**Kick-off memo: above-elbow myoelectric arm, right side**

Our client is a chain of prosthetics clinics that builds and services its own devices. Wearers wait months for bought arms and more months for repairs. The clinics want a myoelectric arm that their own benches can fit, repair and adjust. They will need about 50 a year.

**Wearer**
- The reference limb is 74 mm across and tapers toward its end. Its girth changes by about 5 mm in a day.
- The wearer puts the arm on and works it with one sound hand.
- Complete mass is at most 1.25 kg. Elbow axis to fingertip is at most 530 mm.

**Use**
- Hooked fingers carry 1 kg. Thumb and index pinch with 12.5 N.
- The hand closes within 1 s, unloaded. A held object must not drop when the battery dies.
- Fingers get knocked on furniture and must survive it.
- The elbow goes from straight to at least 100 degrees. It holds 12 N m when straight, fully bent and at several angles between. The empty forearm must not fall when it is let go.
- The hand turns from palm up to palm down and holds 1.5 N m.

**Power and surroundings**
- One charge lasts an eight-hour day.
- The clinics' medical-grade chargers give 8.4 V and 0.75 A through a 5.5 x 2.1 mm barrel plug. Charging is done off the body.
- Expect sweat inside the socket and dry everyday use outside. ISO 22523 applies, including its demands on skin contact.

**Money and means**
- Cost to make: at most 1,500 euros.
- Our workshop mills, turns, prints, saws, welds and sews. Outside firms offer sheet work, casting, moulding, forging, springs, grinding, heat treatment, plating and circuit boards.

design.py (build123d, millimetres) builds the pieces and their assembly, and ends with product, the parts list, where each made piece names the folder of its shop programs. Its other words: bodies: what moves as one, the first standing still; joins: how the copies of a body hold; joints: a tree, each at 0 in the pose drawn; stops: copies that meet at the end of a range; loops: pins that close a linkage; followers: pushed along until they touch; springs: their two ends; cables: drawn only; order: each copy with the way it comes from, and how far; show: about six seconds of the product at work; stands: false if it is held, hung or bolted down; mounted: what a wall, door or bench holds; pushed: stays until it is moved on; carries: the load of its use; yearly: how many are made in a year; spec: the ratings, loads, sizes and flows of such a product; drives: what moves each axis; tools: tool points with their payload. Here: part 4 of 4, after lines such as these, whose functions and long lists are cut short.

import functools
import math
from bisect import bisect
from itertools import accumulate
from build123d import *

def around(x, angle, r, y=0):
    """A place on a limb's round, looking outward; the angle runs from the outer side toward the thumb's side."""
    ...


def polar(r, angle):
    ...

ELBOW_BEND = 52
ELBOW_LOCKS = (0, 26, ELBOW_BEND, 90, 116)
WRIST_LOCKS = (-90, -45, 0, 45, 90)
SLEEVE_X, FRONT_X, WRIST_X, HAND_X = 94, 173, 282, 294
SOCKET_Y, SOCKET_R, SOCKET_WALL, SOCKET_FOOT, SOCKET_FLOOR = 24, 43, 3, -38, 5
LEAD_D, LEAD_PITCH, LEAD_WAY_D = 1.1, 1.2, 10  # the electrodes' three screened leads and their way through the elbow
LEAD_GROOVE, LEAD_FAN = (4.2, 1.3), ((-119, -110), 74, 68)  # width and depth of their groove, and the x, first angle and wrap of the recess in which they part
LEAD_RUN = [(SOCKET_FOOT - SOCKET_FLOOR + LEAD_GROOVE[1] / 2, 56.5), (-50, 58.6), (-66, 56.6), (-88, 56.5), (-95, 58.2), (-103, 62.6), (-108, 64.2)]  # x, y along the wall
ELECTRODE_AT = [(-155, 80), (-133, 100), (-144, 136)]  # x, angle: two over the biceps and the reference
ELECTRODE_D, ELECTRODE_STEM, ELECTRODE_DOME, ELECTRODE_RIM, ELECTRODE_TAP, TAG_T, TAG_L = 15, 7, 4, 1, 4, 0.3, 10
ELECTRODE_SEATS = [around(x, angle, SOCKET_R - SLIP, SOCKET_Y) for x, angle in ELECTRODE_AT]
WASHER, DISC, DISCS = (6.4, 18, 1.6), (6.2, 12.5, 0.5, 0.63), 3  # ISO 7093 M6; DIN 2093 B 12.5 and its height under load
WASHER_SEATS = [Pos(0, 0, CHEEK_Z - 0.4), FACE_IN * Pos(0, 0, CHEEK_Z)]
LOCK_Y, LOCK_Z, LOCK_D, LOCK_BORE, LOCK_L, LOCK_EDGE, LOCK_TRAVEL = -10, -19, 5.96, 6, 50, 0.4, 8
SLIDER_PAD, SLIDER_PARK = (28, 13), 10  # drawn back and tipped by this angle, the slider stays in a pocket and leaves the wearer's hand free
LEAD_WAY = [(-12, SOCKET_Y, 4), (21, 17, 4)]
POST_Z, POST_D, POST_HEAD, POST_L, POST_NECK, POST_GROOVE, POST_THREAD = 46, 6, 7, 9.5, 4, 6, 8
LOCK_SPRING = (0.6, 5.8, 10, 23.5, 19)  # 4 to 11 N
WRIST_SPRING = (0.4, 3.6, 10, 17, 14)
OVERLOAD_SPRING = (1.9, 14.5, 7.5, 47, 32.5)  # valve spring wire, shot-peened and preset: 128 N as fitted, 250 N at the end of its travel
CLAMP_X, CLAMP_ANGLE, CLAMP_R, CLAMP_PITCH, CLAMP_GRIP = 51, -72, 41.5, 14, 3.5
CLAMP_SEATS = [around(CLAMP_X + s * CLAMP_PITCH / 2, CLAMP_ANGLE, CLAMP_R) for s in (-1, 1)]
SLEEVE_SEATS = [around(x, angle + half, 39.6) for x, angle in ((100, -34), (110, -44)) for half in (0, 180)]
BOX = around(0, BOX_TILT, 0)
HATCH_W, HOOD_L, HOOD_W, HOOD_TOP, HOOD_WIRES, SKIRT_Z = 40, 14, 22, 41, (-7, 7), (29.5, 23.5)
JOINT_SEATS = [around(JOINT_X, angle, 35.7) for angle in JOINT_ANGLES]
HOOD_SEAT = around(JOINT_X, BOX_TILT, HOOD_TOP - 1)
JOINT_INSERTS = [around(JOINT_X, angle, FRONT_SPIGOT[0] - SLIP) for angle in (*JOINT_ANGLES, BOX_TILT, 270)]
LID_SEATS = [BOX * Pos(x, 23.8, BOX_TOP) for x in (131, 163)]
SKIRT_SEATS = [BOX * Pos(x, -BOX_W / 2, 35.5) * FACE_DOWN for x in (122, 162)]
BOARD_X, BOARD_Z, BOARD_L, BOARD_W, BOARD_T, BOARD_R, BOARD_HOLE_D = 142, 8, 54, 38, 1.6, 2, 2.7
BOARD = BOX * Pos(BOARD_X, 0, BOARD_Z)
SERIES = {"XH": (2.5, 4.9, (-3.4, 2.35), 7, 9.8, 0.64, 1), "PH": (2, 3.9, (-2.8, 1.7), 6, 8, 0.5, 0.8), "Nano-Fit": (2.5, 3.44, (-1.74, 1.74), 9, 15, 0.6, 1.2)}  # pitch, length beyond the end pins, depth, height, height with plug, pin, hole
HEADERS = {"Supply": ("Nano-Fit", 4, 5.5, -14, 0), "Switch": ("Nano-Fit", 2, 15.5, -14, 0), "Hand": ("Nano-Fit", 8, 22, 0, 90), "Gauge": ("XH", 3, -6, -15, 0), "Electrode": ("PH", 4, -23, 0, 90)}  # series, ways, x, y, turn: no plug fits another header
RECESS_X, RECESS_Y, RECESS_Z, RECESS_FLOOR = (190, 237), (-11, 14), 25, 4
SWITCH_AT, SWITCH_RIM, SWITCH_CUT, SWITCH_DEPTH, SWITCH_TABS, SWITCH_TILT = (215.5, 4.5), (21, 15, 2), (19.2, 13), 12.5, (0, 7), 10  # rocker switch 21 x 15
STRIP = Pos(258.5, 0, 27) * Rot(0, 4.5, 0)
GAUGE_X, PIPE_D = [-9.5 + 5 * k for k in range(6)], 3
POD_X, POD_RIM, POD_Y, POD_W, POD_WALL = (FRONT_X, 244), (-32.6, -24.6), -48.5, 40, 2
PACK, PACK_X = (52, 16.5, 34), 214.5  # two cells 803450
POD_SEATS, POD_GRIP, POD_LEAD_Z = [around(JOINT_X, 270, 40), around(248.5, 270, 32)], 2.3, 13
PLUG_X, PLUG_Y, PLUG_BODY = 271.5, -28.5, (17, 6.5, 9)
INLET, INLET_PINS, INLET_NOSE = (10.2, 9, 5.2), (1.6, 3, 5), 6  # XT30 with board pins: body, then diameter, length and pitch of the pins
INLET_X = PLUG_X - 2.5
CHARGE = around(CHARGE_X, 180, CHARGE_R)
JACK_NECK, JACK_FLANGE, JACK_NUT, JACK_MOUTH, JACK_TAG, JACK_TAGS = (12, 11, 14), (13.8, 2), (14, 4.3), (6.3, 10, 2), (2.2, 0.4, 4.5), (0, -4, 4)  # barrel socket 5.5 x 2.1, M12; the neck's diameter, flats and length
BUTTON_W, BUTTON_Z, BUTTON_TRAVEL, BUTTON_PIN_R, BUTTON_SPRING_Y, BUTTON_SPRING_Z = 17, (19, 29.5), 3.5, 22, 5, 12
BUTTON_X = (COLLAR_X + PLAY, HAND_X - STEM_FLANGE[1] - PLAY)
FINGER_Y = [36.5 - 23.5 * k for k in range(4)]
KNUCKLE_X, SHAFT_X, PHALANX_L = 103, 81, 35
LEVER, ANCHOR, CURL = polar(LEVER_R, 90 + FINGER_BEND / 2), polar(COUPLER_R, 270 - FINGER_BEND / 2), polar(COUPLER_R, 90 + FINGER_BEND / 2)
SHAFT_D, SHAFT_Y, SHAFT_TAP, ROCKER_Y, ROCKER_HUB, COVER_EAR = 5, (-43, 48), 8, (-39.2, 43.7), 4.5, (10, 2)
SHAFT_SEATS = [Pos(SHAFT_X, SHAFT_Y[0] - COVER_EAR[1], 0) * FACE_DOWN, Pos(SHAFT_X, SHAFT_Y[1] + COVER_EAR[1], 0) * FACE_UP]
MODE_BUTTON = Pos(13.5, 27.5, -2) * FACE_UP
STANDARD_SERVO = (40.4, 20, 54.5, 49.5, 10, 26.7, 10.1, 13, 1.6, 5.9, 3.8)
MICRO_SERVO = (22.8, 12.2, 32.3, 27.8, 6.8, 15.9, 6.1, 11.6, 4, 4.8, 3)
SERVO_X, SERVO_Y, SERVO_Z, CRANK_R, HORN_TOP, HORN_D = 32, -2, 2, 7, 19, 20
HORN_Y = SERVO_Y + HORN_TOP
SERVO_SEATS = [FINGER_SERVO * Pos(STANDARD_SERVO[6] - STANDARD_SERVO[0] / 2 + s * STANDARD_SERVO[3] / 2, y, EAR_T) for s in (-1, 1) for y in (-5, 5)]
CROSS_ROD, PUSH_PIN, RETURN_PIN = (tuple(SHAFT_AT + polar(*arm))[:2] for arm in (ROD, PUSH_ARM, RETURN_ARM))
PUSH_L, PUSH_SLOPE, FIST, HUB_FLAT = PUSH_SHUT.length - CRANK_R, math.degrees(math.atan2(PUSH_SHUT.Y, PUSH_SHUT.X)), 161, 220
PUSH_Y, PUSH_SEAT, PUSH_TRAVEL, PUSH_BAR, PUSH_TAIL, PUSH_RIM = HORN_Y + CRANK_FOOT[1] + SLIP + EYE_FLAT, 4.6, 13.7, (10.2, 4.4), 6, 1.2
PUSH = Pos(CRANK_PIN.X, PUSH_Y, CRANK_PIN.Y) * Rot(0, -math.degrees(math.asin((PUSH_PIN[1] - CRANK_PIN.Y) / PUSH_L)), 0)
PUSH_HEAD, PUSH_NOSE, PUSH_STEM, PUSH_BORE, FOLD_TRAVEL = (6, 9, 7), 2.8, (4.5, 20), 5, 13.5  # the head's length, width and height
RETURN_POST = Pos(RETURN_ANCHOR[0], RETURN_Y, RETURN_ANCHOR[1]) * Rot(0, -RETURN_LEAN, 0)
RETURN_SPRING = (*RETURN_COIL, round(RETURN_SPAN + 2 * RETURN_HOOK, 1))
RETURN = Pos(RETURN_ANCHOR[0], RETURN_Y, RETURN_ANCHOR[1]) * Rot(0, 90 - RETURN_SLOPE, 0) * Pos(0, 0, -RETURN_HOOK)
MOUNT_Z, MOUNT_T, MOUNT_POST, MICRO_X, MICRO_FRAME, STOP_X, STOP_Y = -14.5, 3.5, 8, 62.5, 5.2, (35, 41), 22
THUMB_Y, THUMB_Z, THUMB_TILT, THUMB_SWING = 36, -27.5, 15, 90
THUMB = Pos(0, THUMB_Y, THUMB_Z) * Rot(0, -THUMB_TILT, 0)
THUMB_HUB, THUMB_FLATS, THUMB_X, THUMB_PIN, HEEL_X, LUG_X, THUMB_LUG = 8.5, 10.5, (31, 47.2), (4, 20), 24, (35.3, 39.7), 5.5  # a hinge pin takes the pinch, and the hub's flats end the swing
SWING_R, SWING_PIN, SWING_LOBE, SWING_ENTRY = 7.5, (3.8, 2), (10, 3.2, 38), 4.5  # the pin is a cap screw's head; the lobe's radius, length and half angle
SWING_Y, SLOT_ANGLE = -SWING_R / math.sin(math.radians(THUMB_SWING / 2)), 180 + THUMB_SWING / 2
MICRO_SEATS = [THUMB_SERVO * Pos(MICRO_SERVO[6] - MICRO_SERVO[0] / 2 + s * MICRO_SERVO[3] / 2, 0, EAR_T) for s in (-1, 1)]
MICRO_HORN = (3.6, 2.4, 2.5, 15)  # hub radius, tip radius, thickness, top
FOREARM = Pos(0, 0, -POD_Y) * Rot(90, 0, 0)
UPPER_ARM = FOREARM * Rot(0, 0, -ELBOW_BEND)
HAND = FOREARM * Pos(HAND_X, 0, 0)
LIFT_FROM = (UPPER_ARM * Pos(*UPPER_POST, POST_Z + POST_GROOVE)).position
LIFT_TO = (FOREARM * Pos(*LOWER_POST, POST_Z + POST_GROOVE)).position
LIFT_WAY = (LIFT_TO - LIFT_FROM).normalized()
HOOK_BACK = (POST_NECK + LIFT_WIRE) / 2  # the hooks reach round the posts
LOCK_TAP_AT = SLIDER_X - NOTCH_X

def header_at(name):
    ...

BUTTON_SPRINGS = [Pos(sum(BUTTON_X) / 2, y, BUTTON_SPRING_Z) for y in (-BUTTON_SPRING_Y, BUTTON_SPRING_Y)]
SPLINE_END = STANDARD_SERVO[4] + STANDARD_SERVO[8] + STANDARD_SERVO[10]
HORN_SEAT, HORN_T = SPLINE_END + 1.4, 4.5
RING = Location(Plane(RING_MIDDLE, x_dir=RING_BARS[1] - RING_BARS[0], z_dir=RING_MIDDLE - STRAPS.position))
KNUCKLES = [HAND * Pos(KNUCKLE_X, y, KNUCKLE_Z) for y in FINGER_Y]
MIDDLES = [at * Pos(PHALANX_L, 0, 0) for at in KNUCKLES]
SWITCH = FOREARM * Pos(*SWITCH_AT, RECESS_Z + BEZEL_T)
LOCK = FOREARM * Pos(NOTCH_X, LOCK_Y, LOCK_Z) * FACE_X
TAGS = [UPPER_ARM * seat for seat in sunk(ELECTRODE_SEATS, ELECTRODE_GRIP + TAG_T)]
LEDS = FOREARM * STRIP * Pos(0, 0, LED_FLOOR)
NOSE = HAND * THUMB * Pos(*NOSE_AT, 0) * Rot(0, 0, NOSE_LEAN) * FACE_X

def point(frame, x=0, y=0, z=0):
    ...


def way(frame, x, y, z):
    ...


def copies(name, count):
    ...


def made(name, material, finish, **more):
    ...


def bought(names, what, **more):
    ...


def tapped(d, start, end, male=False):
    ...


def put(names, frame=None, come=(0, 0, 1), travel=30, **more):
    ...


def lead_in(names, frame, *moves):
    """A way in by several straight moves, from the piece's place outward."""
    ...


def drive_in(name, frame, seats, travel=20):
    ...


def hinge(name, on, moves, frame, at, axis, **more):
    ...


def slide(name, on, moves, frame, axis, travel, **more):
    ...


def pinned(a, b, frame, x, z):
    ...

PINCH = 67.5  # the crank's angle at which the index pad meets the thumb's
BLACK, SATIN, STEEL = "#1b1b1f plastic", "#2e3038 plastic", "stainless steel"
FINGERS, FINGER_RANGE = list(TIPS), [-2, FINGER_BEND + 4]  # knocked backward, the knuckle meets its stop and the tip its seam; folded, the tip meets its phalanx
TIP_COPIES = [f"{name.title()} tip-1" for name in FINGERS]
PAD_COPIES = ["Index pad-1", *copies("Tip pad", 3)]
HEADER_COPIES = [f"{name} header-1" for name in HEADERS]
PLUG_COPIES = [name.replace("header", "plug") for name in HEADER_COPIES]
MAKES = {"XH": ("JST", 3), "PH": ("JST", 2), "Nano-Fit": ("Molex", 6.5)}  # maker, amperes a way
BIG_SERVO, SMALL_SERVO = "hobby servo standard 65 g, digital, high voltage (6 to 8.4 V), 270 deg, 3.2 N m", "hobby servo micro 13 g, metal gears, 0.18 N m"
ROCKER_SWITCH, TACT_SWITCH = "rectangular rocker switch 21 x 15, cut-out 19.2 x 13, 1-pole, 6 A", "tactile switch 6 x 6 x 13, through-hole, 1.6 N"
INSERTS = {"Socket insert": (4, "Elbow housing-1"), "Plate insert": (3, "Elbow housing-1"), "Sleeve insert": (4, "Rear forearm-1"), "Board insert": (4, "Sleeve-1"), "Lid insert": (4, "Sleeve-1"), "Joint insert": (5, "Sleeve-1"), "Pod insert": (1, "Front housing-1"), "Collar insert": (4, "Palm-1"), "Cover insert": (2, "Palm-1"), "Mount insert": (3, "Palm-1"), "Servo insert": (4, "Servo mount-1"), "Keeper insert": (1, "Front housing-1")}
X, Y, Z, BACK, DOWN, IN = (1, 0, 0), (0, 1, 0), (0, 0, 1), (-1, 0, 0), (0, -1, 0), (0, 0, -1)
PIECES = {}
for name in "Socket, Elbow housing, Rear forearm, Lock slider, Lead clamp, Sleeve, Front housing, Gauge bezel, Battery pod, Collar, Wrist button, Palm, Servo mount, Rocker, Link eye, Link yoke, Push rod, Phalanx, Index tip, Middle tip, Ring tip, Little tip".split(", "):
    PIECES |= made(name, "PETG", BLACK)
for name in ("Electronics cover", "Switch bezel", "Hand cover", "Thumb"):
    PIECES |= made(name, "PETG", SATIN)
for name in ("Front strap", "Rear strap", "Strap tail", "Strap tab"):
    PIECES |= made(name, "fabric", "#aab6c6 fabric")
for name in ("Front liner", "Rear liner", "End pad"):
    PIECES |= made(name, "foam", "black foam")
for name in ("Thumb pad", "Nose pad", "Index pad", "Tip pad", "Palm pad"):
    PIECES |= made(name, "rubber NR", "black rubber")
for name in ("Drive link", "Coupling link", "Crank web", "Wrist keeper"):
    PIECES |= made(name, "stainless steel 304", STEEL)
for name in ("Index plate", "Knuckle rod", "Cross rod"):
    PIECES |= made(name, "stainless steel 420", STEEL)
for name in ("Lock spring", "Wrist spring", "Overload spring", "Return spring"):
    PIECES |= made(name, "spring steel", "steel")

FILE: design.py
for entry in (
    made("Lift spring", "stainless steel 304", "blackened steel"),
    made("Elbow spacer", "stainless steel 303", STEEL),
    made("Crank pin", "stainless steel 303", STEEL),
    made("Electrode", "stainless steel 316", STEEL, threads=[tapped(3, (0, 0, 0), (0, 0, ELECTRODE_TAP))]),
    made("Lock bolt", "stainless steel 420", STEEL, threads=[tapped(3, (-LOCK_D / 2, 0, LOCK_TAP_AT), (LOCK_D / 2, 0, LOCK_TAP_AT))]),
    made("Rocker shaft", "stainless steel 303", STEEL, threads=[tapped(3, (0, 0, z), (0, 0, abs(z - SHAFT_TAP))) for z in (0, SHAFT_Y[1] - SHAFT_Y[0])]),
    made("Wrist stem", "aluminium 6061-T6", "aluminium"),
    made("Controller board", "FR4", "green"),
    bought("Sleeve screw, Mount screw, Servo screw, Shaft screw", "ISO7380 M3x8", finish=STEEL),
    bought("Lid screw, Pod screw, Keeper screw, Horn screw", "ISO7380 M3x6", finish=STEEL),
    bought("Long joint screw", "ISO7380 M3x10", finish=STEEL),
    bought("Electrode screw", "ISO10642 M3x6", finish=STEEL),
    bought("Joint screw", "ISO7380 M3x6", finish="blackened steel"),
    bought("Socket screw, Plate screw", "ISO7380 M4x12", finish=STEEL),
    bought("Spring post", "post for tension springs 6 x 9.5, grooved, M4, hexagon socket", material="stainless steel 303", finish=STEEL, grams=3, threads=[{**tapped(4, (0, 0, 0), (0, 0, -POST_THREAD), True), "pitch": 0.7}]),
    bought("Hinge bolt", "ISO4762 M6x75", finish=STEEL),
    bought("Hinge washer", "large or penny washer ISO7093 M6, 18 x 1.6", material="steel", finish="blackened steel", grams=2.79),
    bought("Disc spring", "disc spring DIN 2093 B, 12.5 x 6.2 x 0.5, 293 N", material="spring steel 51CrV4", finish="blackened steel", grams=0.36, flexible=True),
    bought("Hinge nut", "ISO7040 M6", finish=STEEL),
    bought("Slider screw", "ISO4762 M3x16", finish=STEEL),
    bought("Collar screw", "ISO4762 M3x12", finish=STEEL),
    bought("Crank screw", "ISO10642 M3x25", finish=STEEL),
    bought("Swing pin", "ISO4762 M2x3", finish=STEEL),
    bought("Board screw, Cover screw", "ISO7045 M2.5x6", finish=STEEL),
    bought("Clamp screw", "TAPPING 2.9x9.5", finish=STEEL),
    bought("Bezel screw, Strip screw, Thumb servo screw", "TAPPING 2.2x9.5", finish=STEEL),
    bought("Sleeve insert, Lid insert, Joint insert, Pod insert, Collar insert, Mount insert, Servo insert, Keeper insert", "INSERT M3x4"),
    bought("Socket insert, Plate insert, Post insert", "INSERT M4x8"),
    bought("Board insert, Cover insert", "INSERT M2.5x4"),
    bought("Socket dowel, Plate dowel", "ISO2338 4x12"),
    bought("Wrist pin, Return pin", "ISO2338 3x12"),
    bought("Return anchor", "round-head grooved pin ISO 8746, 3 x 12", material="steel", finish=STEEL, grams=0.9),
    bought("Crank journal", "ISO2338 4x8"),
    bought("Lever pin, Middle pin, Push pin", "hinge pin 3 x 16, hardened, knurled at one end", material="stainless steel 420, hardened", finish=STEEL, grams=0.9),
    bought("Curl pin", "hinge pin 2 x 8, hardened, knurled at one end", material="stainless steel 420, hardened", finish=STEEL, grams=0.2),
    bought("Thumb pin", "hinge pin 4 x 20, hardened, knurled at one end", material="stainless steel 420, hardened", finish=STEEL, grams=1.9),
    bought("Elbow bush", "flanged plain bush 10 x 12 x 10, flange 18, plastic", material="filled pa6 with solid lubricant", finish="dark grey plastic", grams=0.7),
    bought("Wrist bush", "flanged plain bush 20 x 23 x 16.5, flange 30, plastic", material="filled pa6 with solid lubricant", finish="dark grey plastic", grams=3),
    bought("Drag ring", "moulded friction lining, ring 25 x 35 x 1.5, friction 0.4 dry", material="phenolic friction material", finish="dark grey plastic", grams=1.3),
    bought("Drag plate", "shim ring 25 x 35 x 1, stainless, DIN 988", material="stainless steel 304", finish=STEEL, grams=3.7),
    bought("Wrist shim", "shim ring 20 x 28 x 0.5, stainless, DIN 988", material="stainless steel 304", finish=STEEL, grams=1.2),
    bought("Wave washer", "wave spring washer 20 x 28 x 0.3, for 20 mm shaft, 40 N", material="spring steel", finish="bright steel", grams=0.69, flexible=True),
    bought("Strap ring", "welded rectangular ring for 50 mm webbing, 52 x 12 x 3", material="stainless steel 304", finish=STEEL, grams=7.5),
    bought("Grommet", "rubber grommet, blind, for an 8 mm hole, 8 x 5, 1.5 mm panel", material="rubber EPDM", finish="black rubber", grams=0.52, flexible=True),
    bought("Finger servo", BIG_SERVO, material="pa6, glass-filled", finish="black plastic", grams=63.8),
    bought("Finger servo output", BIG_SERVO, material="brass", finish="brass", grams=1.2, threads=[tapped(3, (0, 0, SPLINE_END), (0, 0, SPLINE_END - 5.3))]),
    bought("Crank horn", "aluminium disc horn, 25-tooth spline, 4 x M3 on 14", material="aluminium", finish="aluminium", grams=3.3, threads=[tapped(3, (*polar(CRANK_R, a), HORN_TOP), (*polar(CRANK_R, a), HORN_TOP - HORN_T)) for a in range(0, 360, 90)]),
    bought("Thumb servo", SMALL_SERVO, material="pa6, glass-filled", finish="black plastic", grams=12.4),
    bought("Thumb servo output", SMALL_SERVO, material="brass", finish="brass", grams=0.7),
    bought("Thumb horn", "aluminium single-arm servo horn, 21-tooth spline, M2 at 7.5, with its M2 screw", material="aluminium", finish="aluminium", grams=0.7, threads=[{**tapped(2, (SWING_R, 0, MICRO_HORN[3]), (SWING_R, 0, MICRO_HORN[3] - MICRO_HORN[2])), "pitch": 0.4}]),
    bought("Power switch", ROCKER_SWITCH, material="pa66", finish="black plastic", grams=2.8),
    bought("Power switch rocker", ROCKER_SWITCH, material="pa66", finish="#e0203c plastic", grams=0.9),
    bought("Mode switch", TACT_SWITCH, material="pa6", finish="black plastic", grams=0.25),
    bought("Mode switch button", TACT_SWITCH, material="pom", finish="black plastic", grams=0.13),
    bought("Battery", "lithium polymer battery pack 2S, 7.4 V 1500 mAh, 6 A, with protection board, balancer and thermistor", material="foil pouch, lithium polymer", finish="blue plastic", grams=62),
    bought("Battery inlet", "XT30 socket with board pins, 2 poles, keyed, 15 A", material="pa6", finish="black plastic", grams=1),
    bought("Battery plug", "XT30 angled plug, 2 poles, keyed, 15 A", material="pa6", finish="grey plastic", grams=1.5),
    bought("Charging socket", "panel socket for a 5.5 x 2.1 barrel plug, M12 x 1, 24 V 1 A", material="pa6, glass-filled", finish="black plastic", grams=2.4, threads=[{**tapped(JACK_NECK[0], (0, 0, 0), (0, 0, -JACK_NECK[2]), True), "pitch": 1}]),
    bought("Charging nut", "thin panel nut M12 x 1, 14 across flats", material="brass, nickel-plated", finish="nickel", grams=2.1, threads=[{**tapped(JACK_NECK[0], (0, 0, 0), (0, 0, -JACK_NUT[1])), "pitch": 1}]),
    bought("Solder tag", "solder tag M3, tinned brass", material="brass", finish="tin", grams=0.1),
    bought("Light pipe", "press-in light pipe 3 x 31, ribbed", material="PC", finish="white plastic", grams=0.2),
    bought("Gauge pipe", "press-in light pipe 3 x 3, ribbed", material="PC", finish="white plastic", grams=0.04),
    bought("LED strip", "addressable LED strip 5 V 0.3 W, 5 wide, 6 LEDs at 5 mm, self-adhesive", material="polyimide and copper", finish="white plastic", grams=0.2),
    *(bought(f"{name} {half}", f"{MAKES[series][0]} {series} {what}, {ways} ways, {MAKES[series][1]} A", material="pa66", finish="white plastic", grams=0.1 * ways) for name, (series, ways, *_) in HEADERS.items() for half, what in (("header", "board connector"), ("plug", "crimp plug"))),
):
    PIECES |= entry

BODIES = {
    "upper arm": ["Socket-1"],
    "forearm": [
        "Rear forearm-1", "Elbow spacer-1", "Drag plate-1", *copies("Hinge washer", 2), *copies("Disc spring", DISCS), "Hinge bolt-1", "Hinge nut-1", "Spring post-2", "Post insert-2", "Lock spring-1", "Lead clamp-1", *copies("Clamp screw", 2),
        "Sleeve-1", *copies("Sleeve screw", 4), *copies("Sleeve insert", 4), "Controller board-1", *copies("Board screw", 4), *copies("Board insert", 4), *HEADER_COPIES, *PLUG_COPIES,
        "Electronics cover-1", *copies("Light pipe", 2), *copies("Lid screw", 4), *copies("Lid insert", 4), "Front housing-1", *copies("Joint screw", 3), *copies("Long joint screw", 2), *copies("Joint insert", 5),
        "Switch bezel-1", *copies("Bezel screw", 2), "Power switch-1", "LED strip-1", "Gauge bezel-1", *copies("Gauge pipe", 6), "Strip screw-1",
        "Battery pod-1", "Battery-1", "Pod screw-1", "Pod insert-1", "Battery inlet-1", "Battery plug-1", "Charging socket-1", "Charging nut-1", "Wrist bush-1", "Wrist keeper-1", "Keeper screw-1", "Keeper insert-1",
    ],
    "lock bolt": ["Lock bolt-1", "Lock slider-1", "Slider screw-1"],
    "switch rocker": ["Power switch rocker-1"],
    "hand": [
        "Palm-1", "Wrist stem-1", "Collar-1", *copies("Wrist shim", 2), "Wave washer-1", *copies("Wrist spring", 2), *copies("Collar screw", 4), *copies("Collar insert", 4), "Palm pad-1", "Mode switch-1",
        "Hand cover-1", *copies("Cover screw", 2), *copies("Cover insert", 2), "Servo mount-1", *copies("Mount screw", 3), *copies("Mount insert", 3), "Finger servo-1", *copies("Servo screw", 4), *copies("Servo insert", 4),
        "Rocker shaft-1", *copies("Shaft screw", 2), "Cross rod-2", "Knuckle rod-1", "Thumb servo-1", *copies("Thumb servo screw", 2), "Thumb pin-1", "Return anchor-1", "Return spring-1", "Overload spring-1",
    ],
    "wrist button": ["Wrist button-1", "Wrist pin-1"],
    "mode button": ["Mode switch button-1"],
    "crank": ["Finger servo output-1", "Crank horn-1", "Horn screw-1", "Crank pin-1", "Crank web-1", "Crank journal-1", "Crank screw-1"],
    "link eye": ["Link eye-1"],
    "link yoke": ["Link yoke-1"],
    "push rod": ["Push rod-1"],
    "rocker": ["Rocker-1", "Cross rod-1", "Push pin-1", "Return pin-1"],
    "thumb crank": ["Thumb servo output-1", "Thumb horn-1", "Swing pin-1"],
    "thumb": ["Thumb-1", "Thumb pad-1", "Nose pad-1"],
}
JOINS = [  # the crank, slider and horn screws, the swing pin and the spring posts also get thread locker, for which no join stands
    *([copy, host, "press"] for name, (count, host) in INSERTS.items() for copy in copies(name, count)),  # all inserts are knurled and melted in
    ["Post insert-1", "Socket-1", "press"], ["Post insert-2", "Rear forearm-1", "press"],
    *([copy, "Elbow housing-1", "press"] for copy in copies("Socket dowel", 2) + copies("Plate dowel", 3) + copies("Elbow bush", 2)),  # all three bushes are sold oversize and drawn as fitted
    *([copy, "Socket-1", "glue"] for copy in ("Front strap-1", "Rear strap-1", "Front liner-1", "Rear liner-1", "End pad-1")),
    ["Elbow spacer-1", "Rear forearm-1", "press"], ["Drag ring-1", "Elbow housing-1", "glue"], ["Drag plate-1", "Rear forearm-1", "glue"], ["Grommet-1", "Socket-1", "snap"],
    ["Strap tail-1", "Rear strap-1", "sew"], ["Strap tab-1", "Front strap-1", "sew"],  # their free ends hook onto the straps and are peeled off to open the socket
    *([copy, "Controller board-1", "solder"] for copy in HEADER_COPIES),
    *([plug, header, "press"] for plug, header in zip(PLUG_COPIES, HEADER_COPIES)),  # these and the battery's plug hold by friction and pull out by hand
    *([copy, "Electronics cover-1", "press"] for copy in copies("Light pipe", 2)),
    *([copy, "Gauge bezel-1", "press"] for copy in copies("Gauge pipe", 6)), ["LED strip-1", "Front housing-1", "glue"],
    ["Power switch-1", "Switch bezel-1", "snap"], ["Battery inlet-1", "Front housing-1", "glue"], ["Battery plug-1", "Battery inlet-1", "press"],
    ["Battery-1", "Battery pod-1", "glue"],  # by double-sided tape, which peels off
    ["Wrist bush-1", "Front housing-1", "press"], ["Wrist pin-1", "Wrist button-1", "press"], ["Palm pad-1", "Palm-1", "glue"], ["Mode switch-1", "Palm-1", "glue"],
    ["Knuckle rod-1", "Palm-1", "press"], ["Cross rod-2", "Palm-1", "press"], ["Cross rod-1", "Rocker-1", "press"], ["Thumb pin-1", "Palm-1", "press"],
    ["Crank journal-1", "Crank web-1", "press"], ["Push pin-1", "Rocker-1", "press"], ["Return pin-1", "Rocker-1", "press"], ["Return anchor-1", "Servo mount-1", "press"],
    ["Thumb pad-1", "Thumb-1", "glue"], ["Nose pad-1", "Thumb-1", "glue"], ["Thumb horn-1", "Thumb servo output-1", "press"],  # the horn sits on a spline, under a screw that is drawn with it
]
JOINTS = [
    hinge("elbow", "upper arm", "forearm", FOREARM, (0, 0, 0), Z, range=[ELBOW_LOCKS[0] - ELBOW_BEND, ELBOW_LOCKS[-1] - ELBOW_BEND], after={"elbow lock.slide": LOCK_TRAVEL}, holds_by=["Lock bolt-1", "Index plate-1"]),
    {"name": "elbow lock", "type": "turn-slide", "on": "forearm", "moves": "lock bolt", "at": point(LOCK), "axis": way(LOCK, *Z), "range": {"slide": [0, LOCK_TRAVEL], "turn": [-SLIDER_PARK, 0]}, "after": {"elbow lock.slide": LOCK_TRAVEL}},
    hinge("power", "forearm", "switch rocker", SWITCH, (0, 0, SWITCH_RIM[2] / 2), Y, range=[0, 2 * SWITCH_TILT]),
    hinge("wrist", "forearm", "hand", FOREARM, (WRIST_X, 0, 0), X, range=[WRIST_LOCKS[0], WRIST_LOCKS[-1]], after={"wrist lock": BUTTON_TRAVEL}, holds_by=["Wrist pin-1", "Front housing-1"]),
    slide("wrist lock", "hand", "wrist button", FOREARM * Pos(sum(BUTTON_X) / 2, 0, BUTTON_Z[1]), IN, BUTTON_TRAVEL),
    slide("mode", "hand", "mode button", HAND * MODE_BUTTON, IN, 0.25),
    hinge("grip", "hand", "crank", HAND, (SERVO_X, HORN_Y, SERVO_Z), Y, range=[-1, FIST]),
    hinge("crank pin", "crank", "link eye", HAND * PUSH, (0, 0, 0), Y),
    slide("overload", "link eye", "link yoke", HAND * PUSH, BACK, PUSH_TRAVEL),
    slide("fold", "link yoke", "push rod", HAND * PUSH, X, FOLD_TRAVEL),
    hinge("rocker", "hand", "rocker", HAND, (SHAFT_X, 0, 0), Y),
    hinge("thumb crank", "hand", "thumb crank", HAND * THUMB, (MICRO_X - MICRO_HORN[3], SWING_Y, 0), X, range=[0, 180 - THUMB_SWING]),
    hinge("thumb swing", "hand", "thumb", HAND * THUMB, (THUMB_X[1], 0, 0), BACK, range=[0, THUMB_SWING]),
]
LOOPS = [pinned("push rod", "rocker", HAND * PUSH, PUSH_L, 0)]
FINGER_STEPS = []
for k, (name, knuckle, middle) in enumerate(zip(FINGERS, KNUCKLES, MIDDLES)):
    phalanx_copy, lever_pin, middle_pin, curl_pin, drive, coupler = (f"{piece}-{k + 1}" for piece in ("Phalanx", "Lever pin", "Middle pin", "Curl pin", "Drive link", "Coupling link"))
    BODIES |= {f"{name} phalanx": [phalanx_copy, lever_pin, middle_pin], f"{name} tip": [TIP_COPIES[k], PAD_COPIES[k], curl_pin], f"{name} drive link": [drive], f"{name} coupling link": [coupler]}
    JOINS += [[lever_pin, phalanx_copy, "press"], [middle_pin, phalanx_copy, "press"], [curl_pin, TIP_COPIES[k], "press"], [PAD_COPIES[k], TIP_COPIES[k], "glue"]]
    JOINTS += [
        hinge(f"{name} knuckle", "hand", f"{name} phalanx", knuckle, (0, 0, 0), Y, range=FINGER_RANGE),
        hinge(f"{name} middle joint", f"{name} phalanx", f"{name} tip", middle, (0, 0, 0), Y, range=FINGER_RANGE),
        hinge(f"{name} drive pin", "rocker", f"{name} drive link", HAND, (CROSS_ROD[0], FINGER_Y[k], CROSS_ROD[1]), Y),
        hinge(f"{name} anchor", "hand", f"{name} coupling link", knuckle, (ANCHOR[0], 0, ANCHOR[1]), Y),
    ]
    LOOPS += [pinned(f"{name} drive link", f"{name} phalanx", knuckle, *LEVER), pinned(f"{name} coupling link", f"{name} tip", middle, *CURL)]
    FINGER_STEPS += [
        {"group": f"{name} tip", "steps": [put(TIP_COPIES[k]), put(PAD_COPIES[k], HAND, IN), put(coupler, HAND, BACK), put(curl_pin, HAND, Y)]},
        {"group": f"{name} finger", "steps": [put(phalanx_copy), lead_in(f"@{name} tip", HAND, (12, 0, 0), (0, 0, 3), (50, 0, 0)), put(middle_pin, HAND, Y), put(drive, HAND, BACK), put(lever_pin, HAND, Y)]},
    ]

ORDER = [
    *FINGER_STEPS,
    {"group": "spring link", "steps": [put("Link yoke-1"), put("Overload spring-1", HAND * PUSH, BACK, 50), put("Link eye-1", HAND * PUSH, BACK), put("Crank pin-1", HAND, DOWN)]},
    {"group": "web", "steps": [put("Crank web-1"), put("Crank journal-1", HAND, Y)]},
    {"group": "rocker", "steps": [put("Rocker-1"), put("Push rod-1", HAND * PUSH, BACK), put("Push pin-1", HAND, Y)]},
    {"group": "thumb servo", "steps": [put(["Thumb servo-1", "Thumb servo output-1"]), put("Thumb horn-1", HAND * THUMB, BACK), put("Swing pin-1", HAND * THUMB, BACK)]},
    {"group": "thumb", "steps": [put("Thumb-1"), put("Thumb pad-1", HAND * THUMB, (1, -0.5, 0)), put("Nose pad-1", NOSE)]},
    {"group": "finger servo", "steps": [put(["Finger servo-1", "Finger servo output-1"]), put("Crank horn-1", HAND, Y, 12), put("Horn screw-1", HAND, Y)]},
    {"group": "drive", "steps": [
        put("Servo mount-1"), *drive_in("Servo insert", HAND, SERVO_SEATS, 45), put("@finger servo", HAND, Z, 40), *drive_in("Servo screw", HAND, SERVO_SEATS),
        put("@thumb servo", HAND * THUMB, IN), *drive_in("Thumb servo screw", HAND, MICRO_SEATS, 12),
        put("@spring link", HAND, Z), put("@web", HAND, Y), put("Crank screw-1", HAND, Y), put("@rocker", HAND * PUSH, X),
        put("Return spring-1", HAND * RETURN_POST), put("Return anchor-1", HAND * RETURN_POST), put("Return pin-1", HAND, DOWN),
    ]},
    {"group": "wrist button", "steps": [put("Wrist button-1"), put("Wrist pin-1", HAND, BACK)]},
    {"group": "collar", "steps": [put("Collar-1"), put(copies("Wrist spring", 2), HAND, Z), put("@wrist button", HAND, Z), put("Wrist stem-1", HAND, X, 40)]},
    {"group": "hand", "steps": [
        put("Palm-1"), put(copies("Collar insert", 4), HAND, BACK), put(copies("Cover insert", 2) + copies("Mount insert", 3), HAND, Z, 40), lead_in(["Mode switch-1", "Mode switch button-1"], HAND, (0, -18, 0), (0, 0, 40)),
        put("@thumb", HAND, Y, 40), put("Thumb pin-1", HAND * THUMB, BACK), lead_in("@drive", HAND, ((THUMB * Pos(SWING_ENTRY, 0, 0)).position - THUMB.position), (0, 0, 50)),
        put(copies("Mount screw", 3), HAND, Z, 40), put("Rocker shaft-1", HAND, DOWN, 110),
        *(put(f"@{name} finger", HAND, (1, 0, 0.25), 45) for name in FINGERS), put("Knuckle rod-1", HAND, Y, 100), put(copies("Cross rod", 2), HAND, DOWN, 100),
        put("Hand cover-1", HAND, Z), put(copies("Cover screw", 2), HAND, Z), *drive_in("Shaft screw", HAND, SHAFT_SEATS), put("Palm pad-1", HAND, IN),
        put("@collar", HAND, BACK), put(copies("Collar screw", 4), HAND, BACK, 45), *(put(ring, HAND, BACK) for ring in ("Wrist shim-1", "Wave washer-1", "Wrist shim-2")),
    ]},
    {"group": "gauge", "steps": [put("Gauge bezel-1"), put(copies("Gauge pipe", 6), FOREARM * STRIP)]},
    {"group": "switch", "steps": [put("Switch bezel-1"), put(["Power switch-1", "Power switch rocker-1"], FOREARM)]},
    {"group": "pod", "steps": [put("Battery pod-1"), put("Battery-1", FOREARM, Y)]},
    {"group": "front", "steps": [
        put("Front housing-1"), put("Wrist bush-1", FOREARM, X), put("Pod insert-1", FOREARM, DOWN), put("Keeper insert-1", FOREARM, IN), put("Battery inlet-1", FOREARM, DOWN),
        put("Charging socket-1", FOREARM, IN), lead_in("Charging nut-1", FOREARM, (0, 0, 18), (-50, 0, 0)),
        put("@hand", FOREARM, X, 40), put("Wrist keeper-1", FOREARM, IN, 45), put("Keeper screw-1", FOREARM, IN),
        put("LED strip-1", LEDS), put("@gauge", FOREARM * STRIP), put("Strip screw-1", FOREARM * STRIP), put("@switch", FOREARM, Z, 40), put(copies("Bezel screw", 2), FOREARM),
    ]},
    {"group": "board", "steps": [put("Controller board-1"), put(HEADER_COPIES, FOREARM * BOARD)]},
    {"group": "lid", "steps": [put("Electronics cover-1"), put(copies("Light pipe", 2), FOREARM * BOARD)]},
    {"group": "sleeve", "steps": [put("Sleeve-1"), put(copies("Board insert", 4), FOREARM * BOARD), *drive_in("Lid insert", FOREARM, LID_SEATS + SKIRT_SEATS), *drive_in("Joint insert", FOREARM, JOINT_INSERTS)]},
    {"group": "rear", "steps": [
        put("Rear forearm-1"), *drive_in("Sleeve insert", FOREARM, SLEEVE_SEATS), put("Post insert-2", FOREARM), lead_in("Drag plate-1", FOREARM, (0, 0, -3), (-60, 0, 0)), put("Lock spring-1", FOREARM, BACK, 100), put("Lock bolt-1", FOREARM, BACK, 100),
        put("Lock slider-1", FOREARM, IN), put("Slider screw-1", FOREARM, IN), put("Lead clamp-1", FOREARM, (-0.5, 1, -0.2), 90), *drive_in("Clamp screw", FOREARM, CLAMP_SEATS),
    ]},
    {"group": "socket", "steps": [
        put("Socket-1"), put("Post insert-1", UPPER_ARM), put("Grommet-1", UPPER_ARM, X),
        *(lead_in(f"{name}-{k + 1}", at, (0, 0, -20), (-150, 0, 0)) for k, at in enumerate(TAGS) for name in ("Solder tag", "Electrode")), *drive_in("Electrode screw", UPPER_ARM, ELECTRODE_SEATS),
    ]},
    put("Elbow housing-1"), put(copies("Socket insert", 4) + copies("Socket dowel", 2), UPPER_ARM, BACK), put("Elbow bush-1", UPPER_ARM), put(copies("Plate insert", 3) + copies("Plate dowel", 3), UPPER_ARM, IN), put("Index plate-1", UPPER_ARM, IN),
    put("Elbow bush-2", UPPER_ARM, IN), put(copies("Plate screw", 3), UPPER_ARM, IN), put("Drag ring-1", UPPER_ARM),
    put("@socket", UPPER_ARM, BACK), put(copies("Socket screw", 4), UPPER_ARM, BACK, 240), put("End pad-1", UPPER_ARM, BACK, 240),
    put("Front liner-1", UPPER_ARM, (0, -1, 0.2), 20), put("Rear liner-1", UPPER_ARM, (0, 1, 0), 20),
    put("Strap ring-1", RING), put("Front strap-1", in_place="threaded"), put("Rear strap-1", in_place="threaded"), put("Strap tail-1", in_place="wound"), put("Strap tab-1", in_place="wound"),
    put("@rear", FOREARM, X, 60), put("Elbow spacer-1", FOREARM, Z, 80), *drive_in("Hinge washer", FOREARM, WASHER_SEATS), put("Hinge bolt-1", FOREARM, Z, 90),
    *(put(disc, FOREARM, IN) for disc in copies("Disc spring", DISCS)), put("Hinge nut-1", FOREARM, IN),
    put("@sleeve", FOREARM, X), *drive_in("Sleeve screw", FOREARM, SLEEVE_SEATS), put("@front", FOREARM, X), *drive_in("Joint screw", FOREARM, JOINT_SEATS), put("Long joint screw-1", FOREARM * HOOD_SEAT),
    put(copies("Spring post", 2), FOREARM), put("Lift spring-1", FOREARM),
    put("@board", FOREARM * BOARD, Z, 40), put(copies("Board screw", 4), FOREARM * BOARD), put(PLUG_COPIES, FOREARM * BOARD), put("@lid", FOREARM * BOARD, Z, 40), *drive_in("Lid screw", FOREARM, LID_SEATS + SKIRT_SEATS),
    put("@pod", FOREARM, DOWN), put(["Long joint screw-2", "Pod screw-1"], FOREARM, DOWN), put("Battery plug-1", FOREARM, DOWN),
]

# Supply: the 7.4 V pack (6 A) feeds the XT30 plug and inlet, the supply plug, the board's 6 A fuse and the red switch, which has a plug of its own and cuts everything.
# Charging: an 8.4 V, 0.75 A lithium charger of medical grade, in the barrel socket, feeds the pack by the supply plug, a diode and the fuse, with the arm off the body and switched off.
# 7.4 V (8.4 V fully charged), switched: finger servo, a high-voltage type (4 A stalled). 6 V from the step-down converter: thumb servo (1 A) and the green lamp. Each servo has a pulse output and a three-core lead through the wrist, and both return through the shunt.
# 5 V, 100 mA from the regulator: amplifiers, controller, the yellow lamp and the charge gauge's three wires.
# Inputs: three electrodes, by three screened leads through the elbow, whose screens share the plug's fourth way; the mode button, by two wires in the hand's plug; the shunt; the pack's voltage. The programming pads lie under the lid.
BEND_DIAMETERS, POWER_WIRE, FINGER_WIRE, SERVO_WIRE, FINE_WIRE = 3.4, 1.4, 1.3, 1.1, 0.8
FINGER_LEAD_Y, THUMB_LEAD_X = SERVO_Y + 4 - STANDARD_SERVO[5], MICRO_X + MICRO_SERVO[5] - 4
FINGER_LEAD = [(-20, -3, 0), (10.8, -3, 0), (10.8, FINGER_LEAD_Y, SERVO_Z), (SERVO_X - STANDARD_SERVO[6], FINGER_LEAD_Y, SERVO_Z)]
THUMB_LEAD = [(-20, 2, -4), (8, 2, -4), (14, 3, -9.5), (64, 3, -9.5)]  # under the finger servo
SLACK_X, SLACK_Y = (238, 212), (-20, -29.25)  # a loop in the pack's lead lets its plug be drawn well out
LID, PLUG_TOP = FOREARM * BOX, BOARD_Z + BOARD_T + SERIES["Nano-Fit"][4]


def via(frame, *points):
    return [(frame * Pos(*at)).position for at in points]


def from_plug(name, way_no, rise, *steps):
    """Up from one way of a plug on the board, then on by steps in the board's directions."""
    series, ways, *_ = HEADERS[name]
    pitch, _, depth, _, top, *_ = SERIES[series]
    start = (BOX.inverse() * BOARD * header_at(name) * Pos((way_no - (ways - 1) / 2) * pitch, sum(depth) / 2, top)).position
    return via(LID, *accumulate([start, Vector(0, 0, rise), *(Vector(step) for step in steps)]))


def cable(d, finish, *runs):
    """Each run lies on one body and rounds its corners; between two runs the cable hangs free."""
    through = []
    for on, corners in runs:
        ways = [(b - a).normalized() for a, b in zip(corners, corners[1:])]
        stops = [(corners[0], ways[0])]
        for corner, a, b in zip(corners[1:], ways, ways[1:]):
            reach = BEND_DIAMETERS * d * math.tan(math.radians(a.get_angle(b)) / 2)
            stops += [(corner - a * reach, a), (corner + b * reach, b)]
        stops.append((corners[-1], ways[-1]))
        through += [[on, [round(v, 2) for v in at], [round(v, 4) for v in heading]] for at, heading in stops]
    return {"d": d, "finish": finish, "through": through}


CABLES = []
CLAMP = FOREARM * around(CLAMP_X, CLAMP_ANGLE, CLAMP_R - CLAMP_GRIP - LEAD_D / 2)
FAN_X, FAN_R = LEAD_FAN[0], SOCKET_R - SOCKET_WALL + LEAD_GROOVE[1] / 2
FAN_WAYS = [[], [], [(FAN_X[1] - 3.5, 101), (FAN_X[1] - 4, 117), (FAN_X[1] - 4, 128)]]  # x, angle
for k, tag in enumerate(TAGS):
    lane = (1 - k) * LEAD_PITCH
    wall = [(*at, lane) for at in [(LEAD_RUN[0][0], SOCKET_Y), *LEAD_RUN, (FAN_X[1] - 1, SOCKET_Y + FAN_R)]]
    fan = [(UPPER_ARM * around(x, angle, FAN_R, SOCKET_Y)).position for x, angle in FAN_WAYS[k]]
    CABLES.append(cable(
        LEAD_D, "black rubber",
        ("forearm", [*from_plug("Electrode", k, 6.3, (-20, 0, -2)), *via(FOREARM, (62 + lane, -18 - lane, 28)), *via(CLAMP, (lane, 12, 0), (lane, -7, 0)), *via(FOREARM, (56 + lane, -33, -7), (72 + lane, -27, -7 + lane), (68, -15 + lane, lane), (58, -18 + lane, 2 + lane))]),
        ("upper arm", [*via(UPPER_ARM, *((x, y, z + lane) for x, y, z in LEAD_WAY[::-1]), (SOCKET_FOOT + 8, SOCKET_Y, lane), *wall), *fan, *via(tag, (FAN_X[0] + 2 - ELECTRODE_AT[k][0], 0, -LEAD_D), (TAG_L - 1.5, 0, -LEAD_D / 2))]),
    ))
for k, (colour, side) in enumerate((("red rubber", -1), ("black rubber", 1))):
    lead_z, tab_x, hood_y = POD_LEAD_Z + side, SWITCH_AT[0] + SWITCH_TABS[k], HOOD_WIRES[1 - k]
    pole_x, pole_y = INLET_X + side * INLET_PINS[2] / 2, PLUG_Y + INLET[1] + INLET_PINS[1] - POWER_WIRE / 2
    slack = [(SLACK_X[0], POD_Y + POD_WALL + PACK[1], side), (SLACK_X[0], SLACK_Y[0], side), (SLACK_X[1] + side, SLACK_Y[0], side), (SLACK_X[1] + side, SLACK_Y[1], lead_z)]
    CABLES += [
        cable(POWER_WIRE, colour, ("forearm", via(FOREARM, *slack, (250 + side / 2, SLACK_Y[1], lead_z), (259 + side / 2, -31.8, 2 + side), (PLUG_X - PLUG_BODY[0] / 2, -31.8, 2 + side)))),
        cable(POWER_WIRE, colour, ("forearm", [*from_plug("Supply", 3 - k, 7 + k), *via(LID, (161, -16.8 - k * 1.6, 29 + k / 2), (174, -15 - k * 1.6, 16)), *via(FOREARM, (200, -15, 13 + side), (250, pole_y, 8 + side), (pole_x, pole_y, 8 + side), (pole_x, pole_y, INLET_PINS[0] / 2))])),
        cable(SERVO_WIRE, colour, ("forearm", [*from_plug("Supply", k, 5.4), *via(LID, (149 + 2.5 * k, -20 + side, 28.2 + k / 2), (172, -23 + side, 12)), *via(FOREARM, (188 - side, -11, -9 - side)), *via(FOREARM * CHARGE, (0, JACK_TAGS[k], -JACK_NECK[2] - 9 - k), (0, JACK_TAGS[k], -JACK_NECK[2] - JACK_TAG[2]))])),
    ]
    hood = via(LID, (FRONT_X - 8, hood_y, HOOD_TOP - 2.7), (RECESS_X[0] + 2.5, hood_y, HOOD_TOP - 2.7))
    down = via(FOREARM, *([(RECESS_X[0] + 2.5, 8, 34), (RECESS_X[0] + 2.5, 8, 10), (tab_x - 0.4, SWITCH_AT[1], 10)], [(RECESS_X[0] + 2.5, -1.5, 24), (RECESS_X[0] + 2.5, -4, 10), (tab_x, -4, 10), (tab_x, SWITCH_AT[1] - 2.4, 10)])[k])
    CABLES.append(cable(POWER_WIRE, colour, ("forearm", [*from_plug("Switch", k, HOOD_TOP - 2.7 - PLUG_TOP), *hood, *down])))
    leg = [[(10.35, 4, 1), (10.35, 14, -4.25), (10.35, 24, -4.25)], [(11.5, 4, 3), (11.5, 10, 2), (16.65, 17, 0.25), (16.65, 24, 0.25)]][k]
    CABLES.append(cable(
        FINE_WIRE, "grey rubber",
        ("forearm", [*from_plug("Hand", 2 + k, 5, (7, 0, -1), (18, 2, -26)), *via(FOREARM, (232, 4, 1 + 2 * k), (240, 4, 1 + 2 * k))]),
        ("hand", via(HAND, (-20, 4, 1 + 2 * k), *leg)),
    ))
for k, colour in enumerate(("#e07818 plastic", "#c0281e plastic", "#5a3a22 plastic")):  # signal, supply, return
    lane, wide_lane = (k - 1) * SERVO_WIRE, (k - 1) * FINGER_WIRE
    CABLES += [
        cable(
            SERVO_WIRE, colour,
            ("forearm", [*from_plug("Hand", 4 + k, 5, (7, 0, -1), (18, 0, -32)), *via(FOREARM, (232, 2 + lane, -4), (240, 2 + lane, -4))]),
            ("hand", [*via(HAND, *((x, y + lane, z) for x, y, z in THUMB_LEAD)), *via(HAND * THUMB, *((THUMB_LEAD_X - lane, y, 0) for y in (THUMB_LEAD[-1][1] + lane - THUMB_Y, SWING_Y - MICRO_SERVO[6])))]),
        ),
        cable(
            FINGER_WIRE, colour,
            ("forearm", [*from_plug("Hand", (1, 0, 7)[k], 5.5, (8.5, 0, -1), (17, 0, -26 + 2 * k)), *via(FOREARM, (232, -3, wide_lane), (240, -3, wide_lane))]),
            ("hand", via(HAND, *((x, y, z + wide_lane) for x, y, z in FINGER_LEAD))),
        ),
        cable(FINE_WIRE, colour, ("forearm", [*from_plug("Gauge", k, 3, (0, -6, 0), (0, 0, -26 + k), (60 - 2.5 * k, 0, 0)), *via(FOREARM, (234, lane - 6, 15)), *via(LEDS, (GAUGE_X[0], lane, -9), (GAUGE_X[0], lane, 0))])),
    ]
LEVEL, RAISED = {"elbow": 0, "wrist": 0}, {"elbow": ELBOW_LOCKS[-1] - ELBOW_BEND, "wrist": WRIST_LOCKS[0]}
LOCKED, UNLOCKED = {"elbow lock.slide": 0, "wrist lock": 0}, {"elbow lock.slide": LOCK_TRAVEL, "wrist lock": BUTTON_TRAVEL}
product = {
    "name": "Above-elbow myoelectric arm prosthesis",
    "yearly": 50,
    "pieces": PIECES,
    "bodies": BODIES,
    "joins": JOINS,
    "joints": JOINTS,
    "loops": LOOPS,

    "followers": [
        {"joint": "overload", "between": ["Link yoke-1", "Crank pin-1"], "toward": -1},
        {"joint": "fold", "between": ["Push rod-1", "Link yoke-1"], "toward": -1},
        {"joint": "thumb swing", "between": ["Thumb-1", "Swing pin-1"], "pushed": True},
    ],
    "stops": [
        *({"joint": "elbow", "at": angle - ELBOW_BEND, "between": ["Lock bolt-1", "Index plate-1"]} for angle in (ELBOW_LOCKS[0], ELBOW_LOCKS[-1])),
        {"joint": "elbow lock.slide", "at": 0, "between": ["Lock bolt-1", "Index plate-1"]},
        {"joint": "elbow lock.slide", "at": LOCK_TRAVEL, "between": ["Lock slider-1", "Rear forearm-1"]},
        *({"joint": "wrist", "at": angle, "between": ["Wrist pin-1", "Front housing-1"]} for angle in (WRIST_LOCKS[0], WRIST_LOCKS[-1])),
        {"joint": "wrist lock", "at": 0, "between": ["Wrist pin-1", "Front housing-1"]},
        {"joint": "wrist lock", "at": BUTTON_TRAVEL, "between": ["Wrist button-1", "Collar-1"]},
        {"joint": "overload", "at": 0, "between": ["Link yoke-1", "Crank pin-1"]},
        {"joint": "overload", "at": PUSH_TRAVEL, "between": ["Link yoke-1", "Link eye-1"]},
        {"joint": "fold", "at": 0, "between": ["Push rod-1", "Link yoke-1"]},
        {"joint": "fold", "at": FOLD_TRAVEL, "between": ["Index tip-1", "Phalanx-1"]},
        {"joint": "grip", "at": FIST, "between": ["Crank pin-1", "Servo mount-1"]},
        *({"joint": "thumb swing", "at": angle, "between": ["Thumb-1", "Palm-1"]} for angle in (0, THUMB_SWING)),
    ],
    "springs": [
        {"copy": "Lift spring-1", "from": ["upper arm", list(LIFT_FROM - LIFT_WAY * HOOK_BACK)], "to": ["forearm", list(LIFT_TO + LIFT_WAY * HOOK_BACK)]},
        {"copy": "Lock spring-1", "from": ["lock bolt", point(LOCK, z=LOCK_L)], "to": ["forearm", point(LOCK, z=LOCK_L + LOCK_SPRING[4])]},
        *({"copy": f"Wrist spring-{k + 1}", "from": ["hand", point(FOREARM * at)], "to": ["wrist button", point(FOREARM * at, z=WRIST_SPRING[4])]} for k, at in enumerate(BUTTON_SPRINGS)),
        {"copy": "Overload spring-1", "from": ["link eye", point(HAND * PUSH, PUSH_SEAT)], "to": ["link yoke", point(HAND * PUSH, PUSH_SEAT + OVERLOAD_SPRING[4])]},
        {"copy": "Return spring-1", "from": ["hand", point(HAND * RETURN)], "to": ["rocker", point(HAND * RETURN, z=RETURN_SPRING[4])]},
    ],
    "drives": [
        {"joint": "grip", "by": ["Finger servo-1", "Finger servo output-1"], "rated": 1.07, "peak": 3.2, "speed": 460, "brake": False},  # at 7.4 V
        {"joint": "thumb crank", "by": ["Thumb servo-1", "Thumb servo output-1"], "rated": 0.06, "peak": 0.18, "speed": 500, "brake": False},
    ],
    # 1 kg in the hooked fingers asks under 0.5 N m of the finger servo on the way, and none once the crank is on its stop.
    "tools": [{"on": "Phalanx-2", "at": point(MIDDLES[1], -5, 0, -8), "payload_kg": 1}],
    "cables": CABLES,
    "order": ORDER,
    "show": [
        {"move": {**LEVEL, **UNLOCKED, "power": 2 * SWITCH_TILT}, "seconds": 0.4},
        {"move": RAISED, "seconds": 1.3},
        {"move": {**RAISED, **LOCKED, "thumb crank": 180 - THUMB_SWING}, "seconds": 0.6},
        {"move": {**RAISED, "grip": PINCH}, "seconds": 0.7},
        {"move": {**RAISED, "grip": 0}, "seconds": 0.5},
        {"move": {**RAISED, **UNLOCKED, "thumb crank": 0}, "seconds": 0.4},
        {"move": {**LEVEL, "grip": FIST}, "seconds": 1.3},
        {"move": {**LEVEL, **LOCKED}, "seconds": 0.3},
        {"move": {**LEVEL, "grip": 0}, "seconds": 0.7},
    ],
    "carries": [{"on": copies("Phalanx", 4), "newtons": 10}],  # a bag in the hooked fingers
    "stands": False,
    "mounted": ["Socket-1"],  # strapped to the wearer's stump
    "spec": {
        "grams": 1100,  # an estimate, with battery and straps
        "volts": 7.4,
        # With the crank on its stop the knuckles get 1000 to 1800 N mm wherever the fingers are stopped, and the pinch is 16.4 N, less friction. On the way the servo gives 1.39 N m at most, briefly above its rating.
        "work": [{"drive": "grip", "by": "motor", "out": "index knuckle", "travel": 88, "newtons": 1000, "rated": 1070}],
        "loads": [{"joint": "elbow", "newton_metres": 12}],
    },
}
